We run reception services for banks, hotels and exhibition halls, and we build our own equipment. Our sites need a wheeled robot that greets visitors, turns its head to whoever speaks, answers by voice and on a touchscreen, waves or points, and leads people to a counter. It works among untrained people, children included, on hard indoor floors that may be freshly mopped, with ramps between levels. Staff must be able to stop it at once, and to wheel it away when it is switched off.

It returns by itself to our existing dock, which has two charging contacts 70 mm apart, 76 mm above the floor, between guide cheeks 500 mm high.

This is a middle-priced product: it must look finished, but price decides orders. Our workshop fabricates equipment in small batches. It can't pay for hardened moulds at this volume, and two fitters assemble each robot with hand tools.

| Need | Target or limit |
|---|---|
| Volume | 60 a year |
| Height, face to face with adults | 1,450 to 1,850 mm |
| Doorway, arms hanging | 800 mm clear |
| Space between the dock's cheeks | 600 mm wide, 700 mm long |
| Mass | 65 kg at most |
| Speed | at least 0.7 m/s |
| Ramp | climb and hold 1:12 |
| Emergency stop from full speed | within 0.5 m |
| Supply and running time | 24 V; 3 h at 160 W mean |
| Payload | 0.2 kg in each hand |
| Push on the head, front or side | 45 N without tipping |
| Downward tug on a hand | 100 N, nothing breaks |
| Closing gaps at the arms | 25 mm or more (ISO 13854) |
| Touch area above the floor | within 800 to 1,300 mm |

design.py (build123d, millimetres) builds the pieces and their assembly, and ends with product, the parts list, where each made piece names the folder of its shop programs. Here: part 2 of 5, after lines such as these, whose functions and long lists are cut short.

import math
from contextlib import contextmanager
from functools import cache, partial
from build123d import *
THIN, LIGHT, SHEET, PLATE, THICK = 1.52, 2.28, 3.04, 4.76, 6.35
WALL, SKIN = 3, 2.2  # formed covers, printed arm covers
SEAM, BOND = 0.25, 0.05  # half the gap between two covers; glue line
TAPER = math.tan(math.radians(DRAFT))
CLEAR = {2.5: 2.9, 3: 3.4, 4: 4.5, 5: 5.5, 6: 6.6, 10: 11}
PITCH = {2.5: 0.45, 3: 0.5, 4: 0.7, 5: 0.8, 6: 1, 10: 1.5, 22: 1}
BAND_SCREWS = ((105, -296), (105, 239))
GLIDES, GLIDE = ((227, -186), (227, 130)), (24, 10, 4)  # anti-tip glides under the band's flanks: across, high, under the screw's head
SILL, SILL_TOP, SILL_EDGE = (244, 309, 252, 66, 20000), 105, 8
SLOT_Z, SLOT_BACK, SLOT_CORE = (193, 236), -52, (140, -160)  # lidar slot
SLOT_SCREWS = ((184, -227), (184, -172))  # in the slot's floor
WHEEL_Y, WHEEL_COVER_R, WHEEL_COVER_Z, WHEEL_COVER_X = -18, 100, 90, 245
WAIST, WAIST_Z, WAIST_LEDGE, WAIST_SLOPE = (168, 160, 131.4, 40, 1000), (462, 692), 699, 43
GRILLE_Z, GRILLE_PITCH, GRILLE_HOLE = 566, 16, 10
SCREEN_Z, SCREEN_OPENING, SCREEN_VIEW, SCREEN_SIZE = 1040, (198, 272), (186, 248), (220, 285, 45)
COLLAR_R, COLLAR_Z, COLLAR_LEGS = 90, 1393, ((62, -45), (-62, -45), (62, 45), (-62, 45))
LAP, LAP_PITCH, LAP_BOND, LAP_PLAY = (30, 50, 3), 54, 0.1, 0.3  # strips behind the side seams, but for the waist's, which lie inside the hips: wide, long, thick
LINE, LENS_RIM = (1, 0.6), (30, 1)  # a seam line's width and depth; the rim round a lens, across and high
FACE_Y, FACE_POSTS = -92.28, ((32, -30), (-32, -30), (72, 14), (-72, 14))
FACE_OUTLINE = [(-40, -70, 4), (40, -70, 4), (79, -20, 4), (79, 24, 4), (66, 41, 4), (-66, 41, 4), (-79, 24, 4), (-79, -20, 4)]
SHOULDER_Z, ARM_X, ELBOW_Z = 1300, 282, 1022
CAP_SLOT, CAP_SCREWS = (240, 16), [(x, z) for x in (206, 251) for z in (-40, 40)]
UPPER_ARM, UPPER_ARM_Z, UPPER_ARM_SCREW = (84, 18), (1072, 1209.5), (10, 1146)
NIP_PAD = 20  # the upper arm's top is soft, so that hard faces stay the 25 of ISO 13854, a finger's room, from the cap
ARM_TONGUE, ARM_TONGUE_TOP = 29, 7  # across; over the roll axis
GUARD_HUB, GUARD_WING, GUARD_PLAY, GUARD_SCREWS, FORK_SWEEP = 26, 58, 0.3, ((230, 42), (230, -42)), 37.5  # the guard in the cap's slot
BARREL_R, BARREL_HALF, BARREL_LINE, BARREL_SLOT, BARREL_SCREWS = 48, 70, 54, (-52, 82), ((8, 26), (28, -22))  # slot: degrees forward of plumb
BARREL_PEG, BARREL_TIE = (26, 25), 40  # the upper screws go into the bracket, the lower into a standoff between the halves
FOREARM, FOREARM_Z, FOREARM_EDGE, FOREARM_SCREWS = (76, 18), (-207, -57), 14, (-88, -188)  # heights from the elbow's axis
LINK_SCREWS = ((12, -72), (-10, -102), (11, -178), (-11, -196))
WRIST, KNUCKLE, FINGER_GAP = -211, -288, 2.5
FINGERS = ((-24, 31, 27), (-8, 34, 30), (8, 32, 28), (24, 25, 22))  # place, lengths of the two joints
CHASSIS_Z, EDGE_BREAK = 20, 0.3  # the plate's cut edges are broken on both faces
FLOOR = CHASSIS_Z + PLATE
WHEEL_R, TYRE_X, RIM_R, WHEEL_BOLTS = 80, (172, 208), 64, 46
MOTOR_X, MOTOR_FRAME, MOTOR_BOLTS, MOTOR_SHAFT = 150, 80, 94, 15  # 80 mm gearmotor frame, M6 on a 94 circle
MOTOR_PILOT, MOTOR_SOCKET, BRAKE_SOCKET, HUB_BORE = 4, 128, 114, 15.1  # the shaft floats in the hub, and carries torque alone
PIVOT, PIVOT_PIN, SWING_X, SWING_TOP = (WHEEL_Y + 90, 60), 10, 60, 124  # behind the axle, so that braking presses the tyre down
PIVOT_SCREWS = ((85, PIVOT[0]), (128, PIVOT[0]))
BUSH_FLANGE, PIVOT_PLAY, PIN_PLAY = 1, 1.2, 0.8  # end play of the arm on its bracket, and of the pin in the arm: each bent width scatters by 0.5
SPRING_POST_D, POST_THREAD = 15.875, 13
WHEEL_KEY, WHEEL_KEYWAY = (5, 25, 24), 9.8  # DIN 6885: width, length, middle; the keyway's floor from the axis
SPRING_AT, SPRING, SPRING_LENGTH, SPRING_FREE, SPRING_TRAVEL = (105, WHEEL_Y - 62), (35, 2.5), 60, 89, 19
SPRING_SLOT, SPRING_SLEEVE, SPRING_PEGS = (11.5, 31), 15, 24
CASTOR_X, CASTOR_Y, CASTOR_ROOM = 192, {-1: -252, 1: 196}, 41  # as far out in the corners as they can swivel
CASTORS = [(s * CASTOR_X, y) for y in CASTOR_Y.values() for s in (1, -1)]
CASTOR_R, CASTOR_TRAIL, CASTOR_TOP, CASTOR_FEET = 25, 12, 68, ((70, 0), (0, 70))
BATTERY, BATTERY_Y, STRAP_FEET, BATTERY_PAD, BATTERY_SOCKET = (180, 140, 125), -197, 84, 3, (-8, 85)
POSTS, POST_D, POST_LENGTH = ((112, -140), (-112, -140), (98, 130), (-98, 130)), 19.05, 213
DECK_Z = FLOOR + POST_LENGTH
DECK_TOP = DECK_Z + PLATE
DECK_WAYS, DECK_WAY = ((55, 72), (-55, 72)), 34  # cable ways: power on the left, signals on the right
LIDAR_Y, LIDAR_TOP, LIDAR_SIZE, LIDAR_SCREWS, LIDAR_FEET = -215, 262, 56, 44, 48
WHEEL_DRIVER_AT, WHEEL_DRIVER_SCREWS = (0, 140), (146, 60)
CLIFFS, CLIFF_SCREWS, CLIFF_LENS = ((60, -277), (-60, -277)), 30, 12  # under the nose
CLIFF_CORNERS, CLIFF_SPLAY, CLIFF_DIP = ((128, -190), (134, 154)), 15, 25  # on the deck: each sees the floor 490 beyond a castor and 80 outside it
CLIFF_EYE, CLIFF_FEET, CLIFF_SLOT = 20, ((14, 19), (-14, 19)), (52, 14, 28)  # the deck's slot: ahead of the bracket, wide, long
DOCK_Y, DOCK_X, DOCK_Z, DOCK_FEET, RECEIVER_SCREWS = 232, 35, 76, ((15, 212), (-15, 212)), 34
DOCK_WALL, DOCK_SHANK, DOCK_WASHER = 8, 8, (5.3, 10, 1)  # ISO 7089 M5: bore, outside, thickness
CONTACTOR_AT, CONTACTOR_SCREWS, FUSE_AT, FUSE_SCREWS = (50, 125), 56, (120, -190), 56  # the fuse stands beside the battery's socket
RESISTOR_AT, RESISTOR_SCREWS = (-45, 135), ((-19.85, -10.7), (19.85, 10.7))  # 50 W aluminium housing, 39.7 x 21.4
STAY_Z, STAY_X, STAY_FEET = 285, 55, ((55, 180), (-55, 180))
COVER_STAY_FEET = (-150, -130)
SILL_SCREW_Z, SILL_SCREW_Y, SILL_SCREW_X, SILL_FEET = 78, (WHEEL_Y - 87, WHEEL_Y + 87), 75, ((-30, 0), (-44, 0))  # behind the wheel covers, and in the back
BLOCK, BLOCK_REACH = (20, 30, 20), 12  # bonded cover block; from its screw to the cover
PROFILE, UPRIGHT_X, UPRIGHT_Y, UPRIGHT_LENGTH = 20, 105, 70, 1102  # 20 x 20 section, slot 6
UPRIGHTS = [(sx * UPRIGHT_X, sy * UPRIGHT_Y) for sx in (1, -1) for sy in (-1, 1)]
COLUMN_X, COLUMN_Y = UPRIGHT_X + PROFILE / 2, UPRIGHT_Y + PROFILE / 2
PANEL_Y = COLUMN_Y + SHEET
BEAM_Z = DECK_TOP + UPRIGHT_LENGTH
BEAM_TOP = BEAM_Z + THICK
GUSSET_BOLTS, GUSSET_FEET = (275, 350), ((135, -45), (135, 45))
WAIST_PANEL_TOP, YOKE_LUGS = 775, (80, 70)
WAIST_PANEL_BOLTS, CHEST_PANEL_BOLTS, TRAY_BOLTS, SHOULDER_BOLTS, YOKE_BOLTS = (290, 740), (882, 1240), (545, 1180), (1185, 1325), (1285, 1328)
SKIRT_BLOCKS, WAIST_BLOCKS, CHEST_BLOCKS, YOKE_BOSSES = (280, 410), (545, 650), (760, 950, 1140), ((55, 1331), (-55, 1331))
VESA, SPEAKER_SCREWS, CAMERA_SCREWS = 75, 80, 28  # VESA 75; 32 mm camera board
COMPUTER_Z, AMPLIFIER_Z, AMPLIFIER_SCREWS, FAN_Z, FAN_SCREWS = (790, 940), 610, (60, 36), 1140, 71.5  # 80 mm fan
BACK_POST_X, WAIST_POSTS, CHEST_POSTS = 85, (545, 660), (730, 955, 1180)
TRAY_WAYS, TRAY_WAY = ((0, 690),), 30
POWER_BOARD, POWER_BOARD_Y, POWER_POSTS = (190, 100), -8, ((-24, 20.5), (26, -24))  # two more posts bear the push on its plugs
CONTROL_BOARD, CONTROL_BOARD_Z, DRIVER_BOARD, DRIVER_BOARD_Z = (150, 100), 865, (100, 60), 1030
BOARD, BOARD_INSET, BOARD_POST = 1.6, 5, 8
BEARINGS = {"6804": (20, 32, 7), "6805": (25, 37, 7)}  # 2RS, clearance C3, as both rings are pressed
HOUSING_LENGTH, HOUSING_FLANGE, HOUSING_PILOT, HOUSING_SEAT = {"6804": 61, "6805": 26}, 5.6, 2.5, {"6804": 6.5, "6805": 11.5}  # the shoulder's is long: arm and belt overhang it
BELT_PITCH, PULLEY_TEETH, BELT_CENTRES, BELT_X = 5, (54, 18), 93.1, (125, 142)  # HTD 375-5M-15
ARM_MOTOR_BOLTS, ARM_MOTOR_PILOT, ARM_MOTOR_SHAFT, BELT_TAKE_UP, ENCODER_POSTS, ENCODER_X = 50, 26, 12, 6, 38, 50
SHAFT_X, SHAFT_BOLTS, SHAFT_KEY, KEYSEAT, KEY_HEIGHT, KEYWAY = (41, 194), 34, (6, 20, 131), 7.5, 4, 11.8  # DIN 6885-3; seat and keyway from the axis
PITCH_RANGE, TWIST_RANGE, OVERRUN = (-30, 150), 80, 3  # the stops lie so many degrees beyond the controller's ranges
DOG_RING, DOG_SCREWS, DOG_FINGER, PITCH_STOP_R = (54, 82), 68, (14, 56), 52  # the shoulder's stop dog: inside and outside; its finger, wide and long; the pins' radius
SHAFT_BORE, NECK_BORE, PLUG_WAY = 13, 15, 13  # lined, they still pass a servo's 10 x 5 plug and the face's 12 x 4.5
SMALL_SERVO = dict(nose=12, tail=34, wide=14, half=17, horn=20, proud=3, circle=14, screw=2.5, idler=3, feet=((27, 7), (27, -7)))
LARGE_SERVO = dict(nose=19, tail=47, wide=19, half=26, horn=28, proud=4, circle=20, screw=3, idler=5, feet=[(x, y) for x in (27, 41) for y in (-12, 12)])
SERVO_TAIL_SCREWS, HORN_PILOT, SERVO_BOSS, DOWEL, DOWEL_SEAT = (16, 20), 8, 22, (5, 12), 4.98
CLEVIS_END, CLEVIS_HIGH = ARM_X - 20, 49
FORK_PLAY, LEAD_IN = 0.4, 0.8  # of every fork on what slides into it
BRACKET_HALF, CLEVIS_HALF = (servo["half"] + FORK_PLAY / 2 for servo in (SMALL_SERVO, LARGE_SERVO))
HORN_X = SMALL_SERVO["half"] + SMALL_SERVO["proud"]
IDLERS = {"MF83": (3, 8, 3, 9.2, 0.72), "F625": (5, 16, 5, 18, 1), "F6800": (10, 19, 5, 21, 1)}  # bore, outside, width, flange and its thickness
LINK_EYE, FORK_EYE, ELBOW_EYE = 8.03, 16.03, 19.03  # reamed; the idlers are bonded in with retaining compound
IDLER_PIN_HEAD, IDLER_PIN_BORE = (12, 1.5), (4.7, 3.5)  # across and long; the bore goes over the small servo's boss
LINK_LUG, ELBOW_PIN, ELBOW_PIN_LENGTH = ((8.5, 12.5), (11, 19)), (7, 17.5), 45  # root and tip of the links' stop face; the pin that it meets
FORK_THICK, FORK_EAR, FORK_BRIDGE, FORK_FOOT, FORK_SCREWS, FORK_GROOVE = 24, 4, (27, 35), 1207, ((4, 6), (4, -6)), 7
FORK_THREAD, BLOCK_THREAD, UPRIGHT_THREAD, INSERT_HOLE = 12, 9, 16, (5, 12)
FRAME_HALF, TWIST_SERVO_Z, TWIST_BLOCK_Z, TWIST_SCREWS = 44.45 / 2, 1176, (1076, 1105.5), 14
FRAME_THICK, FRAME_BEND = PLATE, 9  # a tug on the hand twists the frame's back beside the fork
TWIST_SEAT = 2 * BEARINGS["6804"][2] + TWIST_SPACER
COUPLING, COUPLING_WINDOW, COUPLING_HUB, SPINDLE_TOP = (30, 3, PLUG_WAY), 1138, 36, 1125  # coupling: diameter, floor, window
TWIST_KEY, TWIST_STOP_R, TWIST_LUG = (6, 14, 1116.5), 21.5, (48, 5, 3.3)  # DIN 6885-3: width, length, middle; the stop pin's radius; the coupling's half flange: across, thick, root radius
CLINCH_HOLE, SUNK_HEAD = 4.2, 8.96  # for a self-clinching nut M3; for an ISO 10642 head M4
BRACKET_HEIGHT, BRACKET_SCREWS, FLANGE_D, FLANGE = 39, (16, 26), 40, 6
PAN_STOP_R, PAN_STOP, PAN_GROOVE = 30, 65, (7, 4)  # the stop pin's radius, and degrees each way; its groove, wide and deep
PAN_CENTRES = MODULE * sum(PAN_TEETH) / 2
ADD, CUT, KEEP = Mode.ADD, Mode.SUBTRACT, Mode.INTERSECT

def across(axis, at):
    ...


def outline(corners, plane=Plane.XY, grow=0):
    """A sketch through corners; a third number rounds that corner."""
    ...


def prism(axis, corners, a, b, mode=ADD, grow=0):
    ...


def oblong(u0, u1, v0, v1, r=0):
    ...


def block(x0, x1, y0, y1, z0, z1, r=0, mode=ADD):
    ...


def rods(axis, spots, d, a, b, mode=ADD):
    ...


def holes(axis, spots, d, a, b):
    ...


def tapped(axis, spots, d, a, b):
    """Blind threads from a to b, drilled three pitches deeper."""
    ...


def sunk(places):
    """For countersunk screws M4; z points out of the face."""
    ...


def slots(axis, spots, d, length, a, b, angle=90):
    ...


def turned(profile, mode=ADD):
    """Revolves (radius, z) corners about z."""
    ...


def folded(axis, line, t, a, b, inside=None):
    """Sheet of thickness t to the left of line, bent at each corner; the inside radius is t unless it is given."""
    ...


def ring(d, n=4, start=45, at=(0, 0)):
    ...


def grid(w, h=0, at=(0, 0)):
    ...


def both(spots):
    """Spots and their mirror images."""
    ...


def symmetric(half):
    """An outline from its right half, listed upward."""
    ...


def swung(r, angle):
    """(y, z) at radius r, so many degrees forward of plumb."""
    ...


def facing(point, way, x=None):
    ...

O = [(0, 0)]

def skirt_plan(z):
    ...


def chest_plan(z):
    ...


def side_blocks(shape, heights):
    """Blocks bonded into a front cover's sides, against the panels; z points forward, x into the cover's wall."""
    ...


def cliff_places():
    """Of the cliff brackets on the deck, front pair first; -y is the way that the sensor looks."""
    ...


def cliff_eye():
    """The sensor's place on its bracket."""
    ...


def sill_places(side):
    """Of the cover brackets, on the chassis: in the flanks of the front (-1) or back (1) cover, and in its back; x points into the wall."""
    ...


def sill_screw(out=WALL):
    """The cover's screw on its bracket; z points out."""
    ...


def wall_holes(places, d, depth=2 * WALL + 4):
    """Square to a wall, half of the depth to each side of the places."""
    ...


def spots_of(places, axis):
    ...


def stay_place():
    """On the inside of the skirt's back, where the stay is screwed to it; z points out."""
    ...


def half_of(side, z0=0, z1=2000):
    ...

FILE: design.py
def make_upper_arm_cover():
    """One half. Its tongue sheathes the fork and fills the cap's slot, and a countersunk screw in each side holds it to the frame."""
    (size, r), (z0, z1), (y, z) = UPPER_ARM, UPPER_ARM_Z, UPPER_ARM_SCREW
    h, leg, t, top, seat, fork = size / 2, SMALL_SERVO["tail"] + FRAME_THICK, ARM_TONGUE / 2, SHOULDER_Z + ARM_TONGUE_TOP, GUARD_HUB + 1.5, FORK_THICK / 2 + 0.5
    with BuildPart() as room:
        prism("y", [(SKIN - t, z1 - 5), (h - SKIN, z1 - 5), (h - SKIN, top - SKIN, 7 - SKIN), (SKIN - t, top - SKIN)], SKIN - t, t - SKIN)
        holes("y", [(0, SHOULDER_Z)], 2 * (seat + SKIN), -h, h)
        block(SKIN - h, h - SKIN, SKIN - h, h - SKIN, z0 + SKIN, z1 - SKIN, r - SKIN)
        for s in (1, -1):
            holes("x", [(-y, z)], 11, s * leg, s * h)
        for _, row in grid(0, SERVO_TAIL_SCREWS[1], (0, TWIST_SERVO_Z)):
            block(0, leg + 2, -SERVO_TAIL_SCREWS[0] / 2 - 4, 0, row - 4, row + 4)  # for the heads of the twist servo's screws
    with BuildPart() as p:
        block(-h, h, -h, h, z0, z1, r)
        prism("y", [(-t, z1), (h, z1), (h, top, 7), (-t, top)], -t, t)
        holes("y", [(0, SHOULDER_Z)], 2 * seat, -h, h)
        add(room.part, mode=CUT)
        half_of(-1)
        block(-fork, fork, -h, 0, SHOULDER_Z - FORK_BRIDGE[1] - 6, top, mode=CUT)  # for the fork's bridge
        block(-h, 0, -FORK_GROOVE / 2, 0, SHOULDER_Z - FORK_BRIDGE[1] - 3, top, mode=CUT)  # for the cable
        holes("z", O, 26, z0 - 1, z0 + 5)
        with Locations(*[facing((s * h, -y, z), (s, 0, 0)) for s in (1, -1)]):
            CounterSinkHole(CLEAR[3] / 2, 3.36, 8, 90)
    return p.part


def make_nip_pad():
    """One half, stuck on the upper arm's cover round its tongue; the four are alike."""
    (size, r), t = UPPER_ARM, ARM_TONGUE / 2 + BOND
    h = size / 2
    with BuildPart() as p:
        prism("z", [(-h, -SEAM), (-h, -h, r), (h, -h, r), (h, -t), (-t, -t), (-t, -SEAM)], -NIP_PAD / 2, NIP_PAD / 2)
    return p.part


def make_elbow_cover():
    """One end of the barrel, with half of the collar under the upper arm and half of the forearm's slot."""
    leg, h, (wide, deep) = BRACKET_HALF + LIGHT, UPPER_ARM[0] / 2, LINE
    with BuildPart() as p:
        for inset, mode in ((0, ADD), (SKIN, CUT)):
            with BuildPart(mode=mode) as barrel:
                with BuildSketch(Plane.XY):
                    with BuildLine():
                        Polyline((BARREL_HALF - inset, 0), (SEAM - inset, 0), (SEAM - inset, BARREL_R - inset), (BARREL_HALF - 7 - inset, BARREL_R - inset))
                        RadiusArc((BARREL_HALF - 7 - inset, BARREL_R - inset), (BARREL_HALF - inset, 0), 170)
                    make_face()
                    fillet(vertices().group_by(Axis.Y)[-1].sort_by(Axis.X)[-1], 6 - inset)
                revolve(axis=Axis.X)
                with BuildPart() as collar:
                    block(-h, h + 1 - inset, inset - h - 1, h + 1 - inset, 0, BARREL_R + 0.8 - inset, UPPER_ARM[1] - inset)
                    fillet(collar.edges().group_by(Axis.Z)[-1], 4 - inset)
                    block(SEAM - inset, 60, -60, 60, -1, 60, mode=KEEP)
        revolve(outline(oblong(BARREL_LINE, BARREL_LINE + wide, BARREL_R - deep, BARREL_R + 1)), Axis.X, mode=CUT)
        back, front = BARREL_SLOT
        prism("x", [(0, 0), swung(80, back), swung(120, 15), swung(80, front)], -1, HORN_X + LIGHT + 1.2, CUT)
        rods("x", [BARREL_SCREWS[0], BARREL_PEG], 10, leg, BARREL_HALF - 5)
        rods("x", BARREL_SCREWS[1:], 10, BARREL_TIE / 2, BARREL_HALF - 5)
        rods("x", [BARREL_PEG], CLINCH_HOLE - 0.4, BRACKET_HALF, leg)
        holes("x", BARREL_SCREWS, CLEAR[3], leg, 80)
        holes("x", BARREL_SCREWS, 7, leg + 3.7, 80)
        holes("z", O, 26, 40, 60)
    return p.part


def make_forearm_cover(side):
    """Two screws from behind draw the halves onto the tongue and the hand's spigot."""
    (size, r), (z0, z1) = FOREARM, FOREARM_Z
    h, spots = size / 2, [(0, z) for z in FOREARM_SCREWS]
    with BuildPart() as p:
        for inset, mode in ((0, ADD), (SKIN, CUT)):
            with BuildPart(mode=mode) as arm:
                block(inset - h, h - inset, inset - h, h - inset, z0 + inset, z1 - inset, r - inset)
                fillet(arm.edges().group_by(Axis.Z)[-1], FOREARM_EDGE - inset)
                fillet(arm.edges().group_by(Axis.Z)[0], 6 - inset)
        half_of(side, -300, 0)
        rods("y", spots, 11, side * 18, side * (h - 1))
        block(-HORN_X - LIGHT - 0.4, HORN_X + LIGHT + 0.4, -22.4, 30.4, z1 - 14, z1 + 1, mode=CUT)
        block(-HORN_X - 0.4, HORN_X + 0.4, -18.4, 18.4, z0 - 1, z0 + 4, mode=CUT)
        if side < 0:
            holes("y", spots, 2.2, -18, -h + 3)
        else:
            holes("y", spots, 3.2, 18, h)
            holes("y", spots, 7, 21, h)
    return p.part


def tongue_profile(knuckle):
    """The elbow's goose neck: it leaves the barrel at the back of the slot, so the barrel's wall passes in front of it."""
    return [*knuckle, swung(43.5, 0) + (30,), swung(43.5, -22) + (2.5,), swung(50.5, -22) + (2.5,), swung(52, 0) + (30,), (-22, -48, 2), (-22, -62, 2), (-18, -68)]


def make_forearm_tongue():
    knuckle = [(30, -62, 10), (30, -34, 8), swung(23, -35) + (3,), swung(25, 15) + (15,), swung(23, 66) + (1,), swung(33, 66) + (3,), swung(44, 45) + (6,), swung(45, 22) + (30,)]
    with BuildPart() as p:
        prism("x", [(-18, -110, 3), (18, -110, 3), (18, -80), *tongue_profile(knuckle)], -HORN_X, HORN_X)
        for s in (1, -1):
            block(s * (SMALL_SERVO["half"] - 0.6), s * 30, -50, 50, -27, 0, mode=CUT)
        holes("x", LINK_SCREWS[:2], 2.2, -30, 30)
        holes("y", [(0, FOREARM_SCREWS[0])], 3.2, -30, 30)
    return p.part


def digit(joints, wide, thick):
    """A finger through (x, y, z) joints: its bones stand apart on narrow knuckles, and are rigid with them"""
    for a, b in zip(joints, joints[1:]):
        a, way = Vector(a), Vector(b) - Vector(a)
        length = way.length - FINGER_GAP + thick / 4 * (b is joints[-1])
        with BuildPart() as bone:
            with Locations(facing(a + way.normalized() * (FINGER_GAP + length / 2), way, way.cross(Vector(0, 1, 0)))):
                Box(thick, wide, length)
            fillet(bone.edges(), 3.5)
            rods("y", [(a.X, a.Z)], thick - 4, a.Y - wide / 2 + 2.5, a.Y + wide / 2 - 2.5)
        add(bone.part)
        wide, thick = wide - 0.8, thick - 1.4


def make_hand():
    """The left one, palm toward the body. It has no drive: what it carries hangs on its half curled fingers."""
    with BuildPart() as p:
        loft([outline(oblong(x0, x1, y0, y1, r), across("z", z)) for z, x0, x1, y0, y1, r in (
            (WRIST, -27, 24, -33, 33, 14), (WRIST - 14, -22, 25, -34, 34, 14), (WRIST - 40, -8, 24, -34, 35, 10), (KNUCKLE, -5, 19, -33, 33, 8))])
        loft([outline(oblong(x0, x1, -28, 28, 5), across("z", z)) for z, x0, x1 in ((WRIST - 4, -17, 19), (WRIST - 40, -1, 20), (KNUCKLE + 14, 0, 16))], ruled=True, mode=CUT)
        holes("z", [(5, 24)], 7, WRIST + 1, WRIST - 6)  # the palm is hollow
        for y, first, second in FINGERS:
            knuckle = Vector(7.5, y, KNUCKLE + 2)
            middle = knuckle + Vector(0, 0, -first).rotate(Axis.Y, 12)
            digit([knuckle, middle, middle + Vector(0, 0, -second).rotate(Axis.Y, 32)], 14.6, 18)
        digit([(-4, -27, WRIST - 18), (-8, -36, WRIST - 50), (-19, -39, WRIST - 80)], 18, 21)
        block(-HORN_X, HORN_X, -18, 18, WRIST, FOREARM_SCREWS[1] + 18)  # spigot
        holes("x", LINK_SCREWS[2:], 2.2, -30, 30)
        holes("y", [(0, FOREARM_SCREWS[1])], 3.2, -30, 30)
    return p.part


# ================================================================ Chassis and wheel drives
def castor_places():
    """Each bracket's two legs point in from its corner."""
    return [Pos(x, y, 0) * Rot(0, 0, {(False, False): 0, (True, False): 90, (True, True): 180, (False, True): 270}[x > 0, y > 0]) for x, y in CASTORS]


def spots_on(places, spots):
    return spots_of([w * Pos(*s, 0) for w in places for s in spots], "z")


def cover_stay_places():
    return [Pos(s * SLOT_SCREWS[0][0], 0, 0) for s in (1, -1)]


def make_chassis_plate():
    """Its corners are cut away round the castors, and its middle under the wheels and their gearboxes."""
    (half, front, rear, *_), r = SILL, CASTOR_ROOM
    z0, z1, x, y0, y1 = CHASSIS_Z, FLOOR, CASTOR_X - r, CASTOR_Y[-1] + r, CASTOR_Y[1] - r
    (a, b), gearbox = (TYRE_X[0] - 7, TYRE_X[1] + 7), MOTOR_X - 50
    window = [(a, WHEEL_Y - 76, 6), (b, WHEEL_Y - 76, 6), (b, WHEEL_Y + 76, 6), (a, WHEEL_Y + 76, 6), (a, WHEEL_Y + 14, 6), (gearbox, WHEEL_Y + 14, 6), (gearbox, WHEEL_Y - 50, 6), (a, WHEEL_Y - 50, 6)]
    with BuildPart() as p:
        prism("z", symmetric([(x, 2 - front, 6), (x, y0, r), (half - 1 + y0 * TAPER, y0, 6), (half - 1, 0), (half - 1 - y1 * TAPER, y1, 6), (x, y1, r), (x, rear - 1, 6)]), z0, z1)
        for s in (1, -1):
            prism("z", [(s * u, v, radius) for u, v, radius in window], z0, z1, CUT)
        holes("z", spots_on(castor_places(), CASTOR_FEET) + both(PIVOT_SCREWS), 5, z0, z1)
        holes("z", [*POSTS, *both([SPRING_AT])], CLEAR[6], z0, z1)
        holes("z", [*grid(0, 2 * STRAP_FEET, (0, BATTERY_Y)), *grid(*WHEEL_DRIVER_SCREWS, WHEEL_DRIVER_AT), *DOCK_FEET, *grid(0, FUSE_SCREWS, FUSE_AT)], 4, z0, z1)
        holes("z", both(BAND_SCREWS + GLIDES) + spots_on(sill_places(-1) + sill_places(1), SILL_FEET) + spots_on(cover_stay_places(), [(0, y) for y in COVER_STAY_FEET]), 4, z0, z1)
        holes("z", CLIFFS, CLIFF_LENS, z0, z1)
        holes("z", [s for c in CLIFFS for s in grid(CLIFF_SCREWS, 0, c)], 3, z0, z1)
    return p.part


def make_castor_bracket():
    """A pad over the castor, on two legs at right angles."""
    h, top, end = 22, CASTOR_TOP + PLATE, CASTOR_FEET[0][0] + 18
    with BuildPart() as p:
        for axis in "xy":
            folded(axis, [(0, CASTOR_TOP), (50, CASTOR_TOP), (50, FLOOR), (end, FLOOR)], PLATE, -h, h)
        block(-h, 2 * h, -h, 2 * h, CASTOR_TOP, top)
        prism("z", [(-h, -h, 12), (end, -h, 4), (end, h, 4), (h, h, 10), (h, end, 4), (-h, end, 4)], 0, top, KEEP)
        holes("z", O, CLEAR[10], 0, top)
        holes("z", CASTOR_FEET, CLEAR[5], 0, top)
    return p.part


def make_cover_bracket():
    """It leans with the sill's wall."""
    top = SILL_SCREW_Z - FLOOR + 10
    with BuildPart() as p:
        folded("y", [(SILL_FEET[1][0] - 8, 0), (0, 0), (-top * TAPER, top)], SHEET, -10, 10)
        holes("z", SILL_FEET, CLEAR[4], 0, SHEET)
        wall_holes([sill_screw(0)], 3)
    return p.part


def make_cover_stay():
    """It reaches forward over a castor, and carries the floor of the lidar slot."""
    (_, front), (_, rear), top, (y0, y1) = *SLOT_SCREWS, SLOT_Z[0] - WALL, COVER_STAY_FEET
    side = [(y0 - 10, 0), (y1 + 10, 0), (y1 + 10, FLOOR + 30, 20), (rear + 10, top - 30, 20), (rear + 10, top), (front - 10, top), (front - 10, top - 20, 10), (y0 - 10, FLOOR + 50, 20)]
    with BuildPart() as p:
        folded("y", [(10, top), (-18, top), (-18, FLOOR), (10, FLOOR)], SHEET, front - 10, y1 + 10)
        prism("x", side, -20, 20, KEEP)
        holes("z", [(0, front), (0, rear)], 3, top - SHEET, top)
        holes("z", [(0, y) for y in COVER_STAY_FEET], CLEAR[4], FLOOR, FLOOR + SHEET)
    return p.part


def make_cliff_bracket():
    """Its flange leans forward, square to the beam."""
    dip, long = math.radians(CLIFF_DIP), CLIFF_EYE + 11
    with BuildPart() as p:
        folded("x", [(-long * math.sin(dip), long * math.cos(dip)), (0, 0), (CLIFF_FEET[0][1] + 9, 0)], SHEET, -22, 22)
        holes("z", CLIFF_FEET, CLEAR[4], 0, SHEET)
        wall_holes([cliff_eye()], CLIFF_LENS)
        wall_holes([cliff_eye() * Pos(*s, 0) for s in grid(CLIFF_SCREWS)], 3)
    return p.part


def housing_bolts(bearing):
    return ring(BEARINGS[bearing][1] + 16)


def make_swing_arm():
    """The left one: the gearmotor hangs on its outer leg, the spring bears on its back. It leads from its pivot."""
    y, z = PIVOT
    front, rear, top = SPRING_AT[1] - 24, y + 14, SWING_TOP + SHEET
    with BuildPart() as p:
        folded("y", [(SWING_X + SHEET, 30), (SWING_X + SHEET, SWING_TOP), (MOTOR_X, SWING_TOP), (MOTOR_X, 30)], SHEET, front, rear)
        prism("x", [(y + 6, top + 1), (y + 6, 104, 6), (rear, z + 14, 6), (rear, z - 14, 10), (WHEEL_Y + 44, 36, 10), (WHEEL_Y - 44, 36, 6), (front, 104, 6), (front, top + 1)], 0, 200, KEEP)
        prism("x", [(y - 14, 20), (front - 5, 20), (front - 5, top + 1), (WHEEL_Y + 44, top + 1), (WHEEL_Y + 44, 100, 8), (y - 14, z - 10, 8)], SWING_X - 1, SWING_X + 11, CUT)
        holes("x", [PIVOT], PIVOT_PIN + 2, 0, 200)
        holes("x", [(WHEEL_Y, WHEEL_R)], BEARINGS["6805"][1] + 5.2, 100, 200)
        sunk(facing((MOTOR_X, WHEEL_Y + u, WHEEL_R + v), (-1, 0, 0)) for u, v in housing_bolts("6805"))
        holes("x", ring(MOTOR_BOLTS, at=(WHEEL_Y, WHEEL_R)), CLEAR[6], 100, 200)
        slots("z", [SPRING_AT], *SPRING_SLOT, 100, 140)
        holes("z", grid(SPRING_PEGS, 0, SPRING_AT), 3, 100, 140)  # two screws' heads seat the spring
    return p.part


PIVOT_HALF = (MOTOR_X - SWING_X - SHEET - PIVOT_PLAY) / 2 - BUSH_FLANGE
PIVOT_MIDDLE = (MOTOR_X + SWING_X + SHEET) / 2


def make_pivot_bracket():
    h, z = PIVOT_HALF, PIVOT[1]
    with BuildPart() as p:
        folded("y", [(-h, z + 12), (-h, FLOOR), (h, FLOOR), (h, z + 12)], SHEET, -14, 14)
        prism("x", [(-14, 0), (14, 0), (14, z + 12, 10), (-14, z + 12, 10)], -60, 60, KEEP)
        holes("x", [(0, z)], PIVOT_PIN, -60, 60)
        holes("z", [(x - PIVOT_MIDDLE, 0) for x, _ in PIVOT_SCREWS], CLEAR[5], 0, 40)
    return p.part


PIN_GRIP = MOTOR_X + SHEET - SWING_X + PIN_PLAY


def make_pivot_pin():
    r, z = PIVOT_PIN / 2 - 0.02, -PIN_GRIP
    with BuildPart() as p:
        turned([(0, 3), (7, 3), (7.5, 2.5), (7.5, 0), (r, 0), (r, z), (4, z), (4, z - 1.1), (r, z - 1.1), (r, z - 3.5), (r - 0.5, z - 4), (0, z - 4)])
    return p.part


SPRING_SEAT = SWING_TOP + SHEET
SPRING_TOP = SPRING_SEAT + SPRING_LENGTH


def make_spring_post():
    """Its shoulder stops the swing arm's droop."""
    r, stop, top = SPRING_POST_D / 2, SWING_TOP - SPRING_TRAVEL - FLOOR, SPRING_TOP - FLOOR
    with BuildPart() as p:
        turned([(0, 0), (r - 0.5, 0), (r, 0.5), (r, stop), (4.95, stop), (4.95, top - 0.5), (4.45, top), (0, top)])
        tapped("z", O, 6, 0, POST_THREAD)
        tapped("z", O, 5, top, top - POST_THREAD)
    return p.part


def make_spring_cap():
    """Its sleeve stops the swing arm's rise."""
    foot, r, pilot, sleeve = SPRING_TRAVEL - SPRING_LENGTH, SPRING[0] / 2, SPRING[0] / 2 - SPRING[1] - 0.2, SPRING_SLEEVE / 2
    with BuildPart() as p:
        turned([(CLEAR[5] / 2, 0), (CLEAR[5] / 2, 4), (r + 0.5, 4), (r + 1, 3.5), (r + 1, 0), (pilot, 0), (pilot, -3.5), (sleeve, -8), (sleeve, foot), (5.05, foot), (5.05, 0)])
    return p.part


def make_spring():
    with BuildPart() as p:
        rods("z", O, SPRING[0], 0, SPRING_LENGTH)
        holes("z", O, SPRING[0] - 2 * SPRING[1], 0, SPRING_LENGTH)
    return p.part


def make_housing(bearing):
    """A flanged cartridge for two thin ball bearings, seats N7; its pilot centres it in the plate. The larger one's flange is tapped."""
    _, d, w = BEARINGS[bearing]
    r, z0, z1, seat = d / 2 - 0.005, -HOUSING_PILOT, HOUSING_LENGTH[bearing], HOUSING_SEAT[bearing]
    with BuildPart() as p:
        turned([(r + 0.4, z0), (d / 2 + 2.1, z0), (d / 2 + 2.5, z0 + 0.4), (d / 2 + 2.5, 0), (d / 2 + 12.5, 0), (d / 2 + 12.5, HOUSING_FLANGE), (d / 2 + 3.5, HOUSING_FLANGE), (d / 2 + 3.5, z1 - 0.5), (d / 2 + 3, z1),
                (r + 0.4, z1), (r, z1 - 0.4), (r, z1 - w), (d / 2 - 1.5, z1 - w), (d / 2 - 1.5, seat), (r, seat), (r, z0 + 0.4)])
        holes("z", housing_bolts(bearing), 4 if bearing == "6805" else CLEAR[4], 0, HOUSING_FLANGE)
    return p.part


def make_spacer(bearing, h):
    """Between two inner rings: it takes the press's force past the balls. Its collar keeps it near the axis until the shaft is in."""
    bore, d, _ = BEARINGS[bearing]
    r, ring_r, collar = bore / 2 + 0.05, bore / 2 + 1.7, d / 2 - 1.8
    with BuildPart() as p:
        turned([(r + 0.4, 0), (ring_r, 0), (ring_r, 1), (collar, 1), (collar, h - 1), (ring_r, h - 1), (ring_r, h), (r + 0.4, h), (r, h - 0.4), (r, 0.4)])
    return p.part


HUB_SHOULDER, HUB_FLANGE, HUB_END = SHEET + HOUSING_LENGTH["6805"], (31, 39), 43  # from the gearmotor's face
HUB_CLIP = SHEET + HOUSING_SEAT["6805"] - BEARINGS["6805"][2]


def make_wheel_hub():
    """Its bearings lie between its shoulder and a circlip, DIN 471 25 x 1.2."""
    r, bore, z0, groove = BEARINGS["6805"][0] / 2 + 0.005, HUB_BORE / 2, HUB_CLIP - 3, 11.95
    with BuildPart() as p:
        turned([(bore + 0.5, z0), (r - 0.5, z0), (r, z0 + 0.5), (r, HUB_CLIP - 1.3), (groove, HUB_CLIP - 1.3), (groove, HUB_CLIP), (r, HUB_CLIP), (r, HUB_SHOULDER), (14.2, HUB_SHOULDER), (14.2, HUB_FLANGE[0]),
                (29, HUB_FLANGE[0]), (29, HUB_FLANGE[1]), (14.97, HUB_FLANGE[1]), (14.97, HUB_END - 0.5), (14.47, HUB_END), (bore, HUB_END), (bore, z0 + 0.5)])
        block(0, WHEEL_KEYWAY, -WHEEL_KEY[0] / 2, WHEEL_KEY[0] / 2, 0, HUB_END, mode=CUT)  # keyway for DIN 6885 5 x 5
        holes("z", ring(WHEEL_BOLTS), 5, *HUB_FLANGE)
    return p.part


TRAY_TOP = FLOOR + THIN
STRAP_TOP = TRAY_TOP + BATTERY[2] + BATTERY_PAD


def make_battery_tray():
    w, d = BATTERY[0] / 2 + 0.5 + THIN, BATTERY[1] / 2 - 5
    with BuildPart() as p:
        folded("y", [(-w, FLOOR + 24), (-w, FLOOR), (w, FLOOR), (w, FLOOR + 24)], THIN, -d, d)
        block(-30, 30, -STRAP_FEET - 9, STRAP_FEET + 9, FLOOR, TRAY_TOP, 4)
        holes("z", grid(0, 2 * STRAP_FEET), CLEAR[4], 0, 40)
    return p.part


def make_battery_strap():
    d, end = BATTERY[1] / 2 + 0.5, STRAP_FEET + 9
    with BuildPart() as p:
        folded("x", [(-end, TRAY_TOP), (-d, TRAY_TOP), (-d, STRAP_TOP), (d, STRAP_TOP), (d, TRAY_TOP), (end, TRAY_TOP)], THIN, -30, 30)
        block(-30, 30, -end, end, 0, 200, 4, KEEP)
        holes("z", grid(0, 2 * STRAP_FEET), CLEAR[4], 0, 40)
    return p.part


def make_battery_pad():
    with BuildPart() as p:
        block(-28, 28, -60, 60, 0, BATTERY_PAD + 1, 4)
    return p.part

def make_dock_block():
    y = DOCK_Y
    with BuildPart() as p:
        prism("x", [(y - 28, FLOOR), (y, FLOOR), (y, DOCK_Z + 14), (y - DOCK_WALL, DOCK_Z + 14), (y - DOCK_WALL, FLOOR + 5, 3), (y - 28, FLOOR + 5)], -DOCK_X - 14, DOCK_X + 14)
        prism("x", [(y - 28, FLOOR + 4), (y - 7, FLOOR + 4), (y - 7, DOCK_Z)], -2, 2)
        holes("z", DOCK_FEET, CLEAR[4], 0, 40)
        holes("y", grid(2 * DOCK_X, 0, (0, DOCK_Z)), DOCK_SHANK + 0.4, y - DOCK_WALL, y)
        holes("y", grid(RECEIVER_SCREWS, 0, (0, DOCK_Z)), 2.2, y - 9, y)
    return p.part


def make_dock_contact():
    """Its shank passes through the block, so the screw clamps the lead's lug metal to metal, with no nylon in its grip."""
    r, end = DOCK_SHANK / 2, -DOCK_WALL
    with BuildPart() as p:
        turned([(0, end), (r - 0.3, end), (r, end + 0.3), (r, 0), (9, 0), (9, 22), (7, 24), (0, 24)])
        tapped("z", O, 5, end, end + POST_THREAD)
    return p.part


def make_deck_post():
    with BuildPart() as p:
        rods("z", O, POST_D, 0, POST_LENGTH)
        tapped("z", O, 6, 0, POST_THREAD)
        tapped("z", O, 6, POST_LENGTH, POST_LENGTH - POST_THREAD)
    return p.part


def board_screws(size, at=(0, 0)):
    return grid(size[0] - 2 * BOARD_INSET, size[1] - 2 * BOARD_INSET, at)


def make_deck():
    """Its front is the roof of the lidar slot."""
    z0, z1, h = DECK_Z, DECK_TOP, LIDAR_SIZE / 2 + 1
    with BuildPart() as p:
        prism("z", symmetric([(65, -278, 500), (210, -246, 36), (216, -12, 6), (160, -12, 10), (160, 152, 8), (80, 195, 10)]), z0, z1)
        block(-h, h, LIDAR_Y - h, LIDAR_Y + h, z0, z1, 3, CUT)
        holes("z", DECK_WAYS, DECK_WAY, z0, z1)
        holes("z", POSTS, CLEAR[6], z0, z1)
        holes("z", UPRIGHTS, CLEAR[5], z0, z1)
        holes("z", [*both(GUSSET_FEET), *STAY_FEET], 4, z0, z1)
        holes("z", [*grid(2 * LIDAR_FEET, 0, (0, LIDAR_Y)), *grid(CONTACTOR_SCREWS, 0, CONTACTOR_AT), *spots_on(cliff_places(), CLIFF_FEET)], 4, z0, z1)
        holes("z", both(SLOT_SCREWS), 10, z0, z1)  # for the driver
        for where in cliff_places()[:2]:  # the front pair looks out through the slot
            slots("z", spots_on([where], [(0, -CLIFF_SLOT[0])]), *CLIFF_SLOT[1:], z0, z1, 90 + where.orientation.Z)
        holes("z", spots_on([Pos(0, POWER_BOARD_Y, 0)], [*board_screws(POWER_BOARD), *POWER_POSTS]) + spots_on([Pos(*RESISTOR_AT, 0)], RESISTOR_SCREWS), 3, z0, z1)
    return p.part


def make_lidar_bracket():
    w, end = LIDAR_SIZE / 2 + 4, LIDAR_FEET + 8
    with BuildPart() as p:
        folded("y", [(-end, DECK_TOP), (-w, DECK_TOP), (-w, LIDAR_TOP), (w, LIDAR_TOP), (w, DECK_TOP), (end, DECK_TOP)], THIN, -28, 28)
        block(-end, end, -28, 28, 0, 300, 4, KEEP)
        holes("z", grid(2 * LIDAR_FEET), CLEAR[4], 0, 300)
        holes("z", grid(LIDAR_SCREWS, LIDAR_SCREWS), CLEAR[3], 0, 300)
    return p.part


def make_skirt_stay():
    wall = lambda z: (skirt_plan(z)[2] - WALL, z)
    with BuildPart() as p:
        folded("x", [(STAY_FEET[0][1] - 10, DECK_TOP), wall(DECK_TOP), wall(STAY_Z + 12)], SHEET, -STAY_X - 12, STAY_X + 12)
        holes("z", STAY_FEET, CLEAR[4], 0, 260)
        with Locations(stay_place()):
            with Locations(*grid(2 * STAY_X)):
                Cylinder(1.5, 20, mode=CUT)
    return p.part


def make_cover_block():
    """Bonded into a cover by its slanted face, on pins of the fixture that the cover is trimmed in."""
    w, d, h = BLOCK
    with BuildPart() as p:
        prism("y", [(BLOCK_REACH - w, 0), (BLOCK_REACH, 0), (BLOCK_REACH - h * TAPER, h), (BLOCK_REACH - w, h)], -d / 2, d / 2)
        holes("z", O, INSERT_HOLE[0], 0, INSERT_HOLE[1])
    return p.part


def lap_section():
    """One face is bonded to its own half, whose inside is x = 0; the other, with a lead-in, lies behind the other half."""
    h, t = LAP[0] / 2, LAP[2]
    return [(-t, -h), (-LAP_BOND - h * TAPER, -h), (-LAP_BOND, 0), (-LAP_PLAY - (h - 5) * TAPER, h - 5), (1 - t, h), (-t, h)]


def make_lap_strip():
    with BuildPart() as p:
        prism("z", lap_section(), -LAP[1] / 2, LAP[1] / 2)
    return p.part


# ================================================================ Column
def profile_section():
    """20 x 20 with four 6 mm T-slots."""
    h = PROFILE / 2
    side = [(h, -3.1), (h - 1.8, -3.1), (h - 1.8, -5.5), (6.6, -5.5), (3.9, -2.8), (3.9, 2.8), (6.6, 5.5), (h - 1.8, 5.5), (h - 1.8, 3.1), (h, 3.1), (h, h - 1), (h - 1, h)]
    return [c for turn in (lambda u, v: (u, v), lambda u, v: (-v, u), lambda u, v: (-u, -v), lambda u, v: (v, -u)) for c in (turn(*q) for q in side)]


def make_upright():
    with BuildPart() as p:
        prism("z", profile_section(), 0, UPRIGHT_LENGTH)
        holes("z", O, 5 - PITCH[5], 0, UPRIGHT_LENGTH)
        holes("z", O, 5, 0, UPRIGHT_THREAD)
        holes("z", O, 5, UPRIGHT_LENGTH, UPRIGHT_LENGTH - UPRIGHT_THREAD)
    return p.part


def make_gusset():
    top, x = GUSSET_BOLTS[1] + 12, COLUMN_X
    with BuildPart() as p:
        folded("y", [(x, top), (x, DECK_TOP), (GUSSET_FEET[0][0] + 11, DECK_TOP)], SHEET, -COLUMN_Y + 1, COLUMN_Y - 1)
        prism("x", oblong(-50, 50, DECK_TOP + 30, top - 20, 12), 100, 130, CUT)
        holes("x", both((UPRIGHT_Y, z) for z in GUSSET_BOLTS), CLEAR[5], 100, 130)
        holes("z", GUSSET_FEET, CLEAR[4], 0, 260)
    return p.part


def legs(foot, edge):
    """The start of a panel's outline: a leg from its lower edge down along an upright, which sets its height."""
    return [(COLUMN_X - PROFILE, edge, 6), (COLUMN_X - PROFILE, foot, 2), (COLUMN_X, foot, 2)]


def make_waist_panel():
    """Stands on the deck and braces the column's foot; carries the speaker, and the skirt, waist and chest by its ears."""
    y0, y1, x = -PANEL_Y, -COLUMN_Y, COLUMN_X
    ears = side_blocks(skirt_plan, SKIRT_BLOCKS) + side_blocks(lambda z: WAIST, WAIST_BLOCKS) + side_blocks(chest_plan, CHEST_BLOCKS[:1])
    with BuildPart() as p:
        prism("y", symmetric([*legs(DECK_TOP, 264), (x, 264, 6), (212, 264, 4), (212, 294, 4), (x, 315, 10), (x, 375, 10), (202, 396, 4), (202, 424, 4), (x, 445, 10), (x, 515, 10), (159, 530, 4), (159, 662, 4), (146, 672, 4), (146, WAIST_PANEL_TOP, 4)]), y0, y1)
        for z0, z1 in ((315, 395), (420, 500), (640, 745)):
            prism("y", oblong(-80, 80, z0, z1, 15), y0, y1, CUT)
        holes("y", both((UPRIGHT_X, z) for z in WAIST_PANEL_BOLTS), CLEAR[5], y0, y1)
        holes("y", spots_of(ears, "y"), CLEAR[5], y0, y1)  # oversize, to set the covers' seams
        holes("y", grid(SPEAKER_SCREWS, SPEAKER_SCREWS, (0, GRILLE_Z)), CLEAR[4], y0, y1)
    return p.part


def make_chest_panel():
    """Stands on the waist panel; carries the screen, the chest and the yoke."""
    y0, y1, x = -PANEL_Y, -COLUMN_Y, COLUMN_X
    ears = [c for z, tip in zip(CHEST_BLOCKS[1:], (150, 154)) for c in ((x, z - 35, 10), (tip, z - 16, 4), (tip, z + 16, 4), (x, z + 35, 10))]
    with BuildPart() as p:
        prism("y", symmetric([*legs(WAIST_PANEL_TOP, 870), *ears, (x, 1255, 10), (68, BEAM_Z - 2, 10)]), y0, y1)
        for w, z0, z1 in ((80, 895, 985), (80, 1095, 1170), (40, 1195, 1295)):
            prism("y", oblong(-w, w, z0, z1, 15), y0, y1, CUT)
        holes("y", both((UPRIGHT_X, z) for z in CHEST_PANEL_BOLTS), CLEAR[5], y0, y1)
        holes("y", spots_of(side_blocks(chest_plan, CHEST_BLOCKS[1:]), "y"), CLEAR[5], y0, y1)  # oversize, to set the covers' seams
        holes("y", [*grid(VESA, VESA, (0, SCREEN_Z)), *YOKE_BOSSES], CLEAR[4], y0, y1)
    return p.part


def make_electronics_tray():
    """Stands on the deck."""
    y0, y1 = COLUMN_Y, PANEL_Y
    with BuildPart() as p:
        prism("y", symmetric([*legs(DECK_TOP, TRAY_BOLTS[0] - 15), (COLUMN_X, TRAY_BOLTS[1] + 15, 6)]), y0, y1)
        holes("y", [(0, FAN_Z)], 76, y0, y1)
        holes("y", TRAY_WAYS, TRAY_WAY, y0, y1)
        holes("y", both((UPRIGHT_X, z) for z in TRAY_BOLTS), CLEAR[5], y0, y1)
        holes("y", [*(s for z in COMPUTER_Z for s in grid(VESA, VESA, (0, z))), *grid(FAN_SCREWS, FAN_SCREWS, (0, FAN_Z))], CLEAR[4], y0, y1)
        holes("y", grid(*AMPLIFIER_SCREWS, (0, AMPLIFIER_Z)), CLEAR[3], y0, y1)
        holes("y", both((BACK_POST_X, z) for z in WAIST_POSTS + CHEST_POSTS), CLEAR[4], y0, y1)
        holes("y", board_screws(CONTROL_BOARD, (0, CONTROL_BOARD_Z)) + board_screws(DRIVER_BOARD, (0, DRIVER_BOARD_Z)), 3, y0, y1)
    return p.part


def make_screen_gasket():
    u, v = SCREEN_VIEW[0] / 2, SCREEN_VIEW[1] / 2
    with BuildPart() as p:
        block(-u - 6, u + 6, -v - 8, v + 8, 0, 3, 3)
        block(-u, u, -v, v, 0, 3, 2, CUT)
    return p.part


def make_board(size, posts=()):
    with BuildPart() as p:
        block(-size[0] / 2, size[0] / 2, -size[1] / 2, size[1] / 2, 0, BOARD, 3)
        holes("z", [*board_screws(size), *posts], 3.2, 0, BOARD)
    return p.part


def make_face_board():
    with BuildPart() as p:
        prism("z", FACE_OUTLINE, 0, BOARD)
        holes("z", FACE_POSTS, 3.2, 0, BOARD)
    return p.part


# ================================================================ Shoulders and arms
ARM_MOTOR_Z = SHOULDER_Z - BELT_CENTRES
BEARING_X = (COLUMN_X + BEARINGS["6804"][2] - HOUSING_SEAT["6804"], COLUMN_X - HOUSING_LENGTH["6804"])  # outer faces of the shoulder's bearings
DOG_ANGLE = -sum(PITCH_RANGE) / 2  # the finger hangs plumb in the middle of the range


def pitch_stops():
    """(y, z) of the two pins that the dog's finger meets."""
    flank = math.degrees(math.asin((DOG_FINGER[0] + DOWEL[0]) / 2 / PITCH_STOP_R))
    y, z = swung(PITCH_STOP_R, PITCH_RANGE[1] + DOG_ANGLE + OVERRUN + flank)
    return both([(y, SHOULDER_Z + z)])


def make_shoulder_plate():
    """Its top edge butts under the beam. The motor's screws lie in slots, to tension the belt; a key reaches them past the small pulley."""
    x0, x1 = COLUMN_X, COLUMN_X + THICK
    with BuildPart() as p:
        prism("x", oblong(1 - COLUMN_Y, COLUMN_Y - 1, SHOULDER_BOLTS[0] - 14, BEAM_Z, 6), x0, x1)
        holes("x", [(0, SHOULDER_Z)], BEARINGS["6804"][1] + 5.2, x0, x1)
        holes("x", [(u, SHOULDER_Z + v) for u, v in housing_bolts("6804")], 4, x0, x1)
        holes("x", grid(2 * ENCODER_POSTS, 0, (0, SHOULDER_Z)), 3, x0, x1)
        holes("x", pitch_stops(), DOWEL_SEAT, x0, x1)
        slots("x", [(0, ARM_MOTOR_Z)], ARM_MOTOR_PILOT + 0.4, ARM_MOTOR_PILOT + 0.4 + BELT_TAKE_UP, x0, x1)
        slots("x", ring(ARM_MOTOR_BOLTS, at=(0, ARM_MOTOR_Z)), CLEAR[4], CLEAR[4] + BELT_TAKE_UP, x0, x1)
        holes("x", both((UPRIGHT_Y, z) for z in SHOULDER_BOLTS), CLEAR[5], x0, x1)
    return p.part


def make_stop_dog():
    """A ring on the large pulley's inner face, z = 0; its finger, along x, keeps the arm from winding up its cable."""
    (inside, outside), (wide, long) = DOG_RING, DOG_FINGER
    with BuildPart() as p:
        rods("z", O, outside, 0, SHEET)
        block(0, long, -wide / 2, wide / 2, 0, SHEET, 2)
        holes("z", O, inside, 0, SHEET)
        sunk(Pos(*s, SHEET) for s in ring(DOG_SCREWS, 3, 0))
    return p.part


def make_shoulder_shaft():
    """Hollow for the arm's cable; z runs out from the robot's middle."""
    (z0, z1), r, bore, clip = SHAFT_X, BEARINGS["6804"][0] / 2 + 0.005, SHAFT_BORE / 2, BEARING_X[1]
    (width, length, middle), end = SHAFT_KEY, r - 0.025  # the encoder's ring is bonded on its end
    with BuildPart() as p:
        turned([(bore, z0), (end - 0.5, z0), (end, z0 + 0.5), (end, clip - 1.3), (9.5, clip - 1.3), (9.5, clip), (r, clip), (r, BELT_X[1] + 1), (13, BELT_X[1] + 1), (13, z1 - FLANGE), (22, z1 - FLANGE), (22, z1),
                (8.95, z1), (8.95, z1 + 2), (8.45, z1 + 2.5), (bore, z1 + 2.5)])
        slots("x", [(0, middle)], width, length, KEYSEAT, 12)
        holes("z", ring(SHAFT_BOLTS), 4, z1 - FLANGE, z1)
    return p.part


def make_shoulder_clevis():
    x, y, end, h = SHAFT_X[1], CLEVIS_HALF, CLEVIS_END, CLEVIS_HIGH
    with BuildPart() as p:
        folded("z", [(end, -y), (x + SHEET, -y), (x + SHEET, y), (end, y)], SHEET, -h, h)
        prism("y", [(x - 1, -h), (end, -h, 8), (end, h, 8), (x - 1, h)], -40, 40, KEEP)
        prism("y", oblong(x + 18, x + 40, -30, 30, 10), -40, 40, CUT)
        holes("x", O, 18, x - 1, x + 5)
        holes("x", ring(SHAFT_BOLTS), CLEAR[4], x - 1, x + 5)
        holes("y", [(ARM_X - u, v) for u, v in LARGE_SERVO["feet"]] + list(GUARD_SCREWS), CLEAR[3], -40, 40)
        holes("y", CAP_SCREWS, 3, -40, 40)
    return p.part


FORK_INSIDE = LARGE_SERVO["half"] + LARGE_SERVO["proud"]
HORN_EAR, IDLER_EAR = (FORK_INSIDE, FORK_INSIDE + FORK_EAR), (FORK_INSIDE + FORK_PLAY, FORK_INSIDE + FORK_EAR - FORK_PLAY / 2)  # the idler finds its own depth in its ear before the compound sets


def fork_profile():
    h, (a, b), foot = FORK_THICK / 2, FORK_BRIDGE, FORK_FOOT - SHOULDER_Z
    ear = lambda inner, outer: [(h, foot), (h, -b, 5), (outer, -b, 5), (outer, h), (inner + LEAD_IN, h), (inner, h - LEAD_IN), (inner, -a, 3.5)]
    return ear(*IDLER_EAR) + [(-c[0], *c[1:]) for c in ear(*HORN_EAR)[::-1]]


def make_roll_fork():
    """One ear is dowelled and screwed to the roll servo's horn, the other runs on its idler; the cable lies in the neck's groove."""
    h, foot = FORK_THICK / 2, FORK_FOOT - SHOULDER_Z
    with BuildPart() as p:
        prism("x", fork_profile(), -h, h)
        block(-h, FORK_GROOVE - h, -FORK_GROOVE / 2, FORK_GROOVE / 2, foot, 0, mode=CUT)
        holes("y", ring(LARGE_SERVO["circle"]), CLEAR[3], -40, -20)
        holes("y", O, DOWEL_SEAT, -40, -20)
        holes("y", O, FORK_EYE, 20, 40)
        tapped("z", FORK_SCREWS, 4, foot, foot + FORK_THREAD)
    return p.part


def make_upper_arm_frame():
    x, top, foot = SMALL_SERVO["tail"], FORK_FOOT - FRAME_THICK, TWIST_BLOCK_Z[0]
    y, z = UPPER_ARM_SCREW
    with BuildPart() as p:
        folded("y", [(-x, foot), (-x, top), (x, top), (x, foot)], FRAME_THICK, -FRAME_HALF, FRAME_HALF, FRAME_BEND)
        holes("z", FORK_SCREWS, CLEAR[4], top, FORK_FOOT)
        holes("z", [(-FORK_THICK / 2 - 2, 0)], PLUG_WAY + 1, top, FORK_FOOT)
        holes("x", grid(*SERVO_TAIL_SCREWS, (0, TWIST_SERVO_Z)), CLEAR[3], 0, 50)
        holes("x", grid(2 * y, 0, (0, z)), 3, -50, 50)
        sunk(facing((s * (x + FRAME_THICK), *spot), (s, 0, 0)) for s in (1, -1) for spot in grid(2 * TWIST_SCREWS, 0, (0, sum(TWIST_BLOCK_Z) / 2)))
    return p.part


def make_twist_block():
    """Two bearings and their spacer lie in one bore. It bears on the leg that carries the servo, and has its play at the other; the stop pin stands in its top."""
    x, h, d = SMALL_SERVO["tail"], TWIST_BLOCK_Z[1] - TWIST_BLOCK_Z[0], BEARINGS["6804"][1]
    with BuildPart() as p:
        block(FORK_PLAY - x, x, -FRAME_HALF, FRAME_HALF, -h, 0, 3)
        chamfer(p.edges().group_by(Axis.Z)[-1], LEAD_IN)
        holes("z", O, d - 3, -h, 0)
        turned([(0, -TWIST_SEAT), (d / 2 - 0.005, -TWIST_SEAT), (d / 2 - 0.005, -0.4), (d / 2 + 0.395, 0), (0, 0)], CUT)
        holes("z", [(TWIST_STOP_R, 0)], DOWEL_SEAT, -h, 0)
        for end in (x, FORK_PLAY - x):
            tapped("x", grid(2 * TWIST_SCREWS, 0, (0, -h / 2)), 4, end, end - math.copysign(BLOCK_THREAD, end))
    return p.part


TWIST_HORN = TWIST_SERVO_Z - HORN_X
TWIST_FLANGE = ELBOW_Z + BRACKET_HEIGHT
COUPLING_FOOT = TWIST_BLOCK_Z[1] + 0.5
TWIST_STOP = 90 - math.degrees(math.asin(DOWEL[0] / 2 / TWIST_STOP_R))


def twist_lug():
    """The coupling's hub with half of its flange, whose ends meet the block's pin."""
    d, _, root = TWIST_LUG
    with BuildSketch(across("z", COUPLING_FOOT)) as s:
        Circle(d / 2)
        Rectangle(d, d, align=(Align.CENTER, Align.MIN), mode=KEEP)
        Circle(COUPLING_HUB / 2)
        fillet([v for v in s.vertices() if abs(abs(v.X) - COUPLING_HUB / 2) < 0.01], root)
    return s.sketch


def make_twist_coupling():
    """Keys the twist servo's horn to the spindle, and stands over its circlip. The keyway runs out in the window by which the elbow's cable enters."""
    (d, floor, window), foot, top, r, hub = COUPLING, COUPLING_FOOT, TWIST_HORN, BEARINGS["6804"][0] / 2 + 0.02, COUPLING_HUB / 2
    with BuildPart() as p:
        turned([(0, foot), (hub, foot), (hub, SPINDLE_TOP), (d / 2, SPINDLE_TOP + 3), (d / 2, top), (0, top)])
        extrude(twist_lug(), amount=TWIST_LUG[1], dir=(0, 0, 1))
        turned([(0, foot), (14.5, foot), (14.5, foot + 2), (r + 0.4, foot + 2), (r, foot + 2.4), (r, top - floor), (HORN_PILOT / 2, top - floor), (HORN_PILOT / 2, top), (0, top)], CUT)
        holes("z", ring(SMALL_SERVO["circle"]), CLEAR[2.5], top - floor, top)
        holes("x", [(0, COUPLING_WINDOW)], window, 0, 20)
        block(0, KEYWAY, -TWIST_KEY[0] / 2, TWIST_KEY[0] / 2, foot, COUPLING_WINDOW, mode=CUT)
        holes("x", [(0, TWIST_KEY[2])], 4, 0, 20)  # a set screw on the key takes up its play
    return p.part


def make_twist_spindle():
    """The forearm hangs by a circlip, DIN 471 20 x 1.2, on the upper bearing."""
    r, bore, z, clip = BEARINGS["6804"][0] / 2 + 0.005, SHAFT_BORE / 2, TWIST_FLANGE, TWIST_BLOCK_Z[1]
    seat = clip - TWIST_SEAT
    with BuildPart() as p:
        turned([(bore, z - 2), (8.45, z - 2), (8.95, z - 1.5), (8.95, z), (FLANGE_D / 2, z), (FLANGE_D / 2, z + FLANGE), (11.7, z + FLANGE), (11.7, seat), (r, seat),
                (r, clip), (9.5, clip), (9.5, clip + 1.3), (r, clip + 1.3), (r, SPINDLE_TOP - 0.5), (r - 0.5, SPINDLE_TOP), (bore, SPINDLE_TOP)])
        holes("z", grid(*BRACKET_SCREWS), 3, z, z + FLANGE)
        slots("y", [(0, TWIST_KEY[2])], *TWIST_KEY[:2], KEYSEAT, 12)
    return p.part


def make_servo_bracket():
    """Holds the elbow's servo and stop pin under the spindle, and upside down the head's tilt servo on the neck."""
    x, top = BRACKET_HALF, BRACKET_HEIGHT - LIGHT
    with BuildPart() as p:
        folded("y", [(-x, -11.5), (-x, top), (x, top), (x, -11.5)], LIGHT, -19, 35)
        prism("x", [(-19, top + 3), (-19, 17, 4), (15, 10, 8), (17, -11.5, 4), (35, -11.5, 4), (35, top + 3)], -30, 30, KEEP)
        holes("x", [ELBOW_PIN], DOWEL_SEAT, -30, 30)
        holes("z", O, 18, top, top + 3)
        holes("z", grid(*BRACKET_SCREWS), CLEAR[3], top, top + 3)
        holes("x", SMALL_SERVO["feet"], CLEAR[3], -30, 30)
        holes("x", [BARREL_SCREWS[0], BARREL_PEG], CLINCH_HOLE, -30, 30)
    return p.part


def horn_holes(a, b):
    """For a small servo's horn, or its idler bearing."""
    holes("x", O, LINK_EYE, a, b)
    holes("x", ring(SMALL_SERVO["circle"]), CLEAR[2.5], a, b)


def make_forearm_link(idler=False):
    """One is screwed to the servo's horn, the other holds the idler; their lugs stop the elbow just past straight."""
    end, (root, tip) = LINK_SCREWS[-1][1] - 7, LINK_LUG
    r = root[1]
    with BuildPart() as p:
        prism("x", [(-r, r, r - 0.5), (-11.5, -36, 5), swung(43, -22) + (3.5,), swung(51, -22) + (3.5,), (-18, -56, 3), (-18, end, 4), (18, end, 4), (18, -80, 10), (30, -62, 10), (30, -34, 8),
                    (11.5, -14, 10), (17, 14, 4), (*tip, 1.5), (*root, 2.5)], 0, LIGHT)
        if idler:
            holes("x", O, ELBOW_EYE, 0, LIGHT)
        else:
            horn_holes(0, LIGHT)
        holes("x", LINK_SCREWS, 3.2, 0, LIGHT)
        slots("x", [(0, -140)], 18, 54, 0, LIGHT)
    return p.part


def elbow_stop():
    """The angle past straight at which the links meet the stop pin."""
    root, tip, pin = (Vector(*spot) for spot in (*LINK_LUG, ELBOW_PIN))
    normal = (tip - root).normalized().rotate(Axis.Z, 90)
    return math.degrees(math.asin((root.dot(normal) + DOWEL[0] / 2) / pin.length) - math.asin(pin.dot(normal) / pin.length))


def make_idler_pin():
    """The journal of the elbow's idler. The servo's boss centres it, and its screw clamps it to the servo's case; z = 0 is under its head."""
    (bore, *_, lip), (head, high), (seat, deep) = IDLERS["F6800"], IDLER_PIN_HEAD, IDLER_PIN_BORE
    r, foot = bore / 2 - 0.005, -SMALL_SERVO["proud"] - LIGHT - lip
    with BuildPart() as p:
        turned([(0, foot), (r - 0.4, foot), (r, foot + 0.4), (r, 0), (head / 2, 0), (head / 2, high - 0.3), (head / 2 - 0.3, high), (0, high)])
        holes("z", O, seat, foot, foot + deep)
        holes("z", O, CLEAR[3], foot, high)
    return p.part


# ================================================================ Neck
def pan_servo_feet():
    return [(u, PAN_CENTRES + v) for u, v in SMALL_SERVO["feet"]]


PAN_BORES = (((0, 0), BEARINGS["6805"][1] + 5.02), ((0, PAN_CENTRES), SERVO_BOSS + 0.02))


def make_shoulder_beam():
    """The pilots of the neck's housing and of the pan servo set the gears' centres: their holes are bored in one set-up."""
    z0, z1 = BEAM_Z, BEAM_TOP
    with BuildPart() as p:
        block(-COLUMN_X - THICK, COLUMN_X + THICK, -COLUMN_Y, COLUMN_Y, z0, z1, 4)
        for at, d in PAN_BORES:
            holes("z", [at], d, z0, z1)
        sunk(facing((*s, z0), (0, 0, -1)) for s in housing_bolts("6805"))
        holes("z", COLLAR_LEGS, 4, z0, z1)
        holes("z", [(0, -PAN_STOP_R)], DOWEL_SEAT, z0, z1)
        holes("z", pan_servo_feet(), CLEAR[3], z0, z1)
        holes("z", UPRIGHTS, CLEAR[5], z0, z1)
        for s in (1, -1):
            block(s * 45, s * 95, -30, 30, z0, z1, 10, CUT)
    return p.part
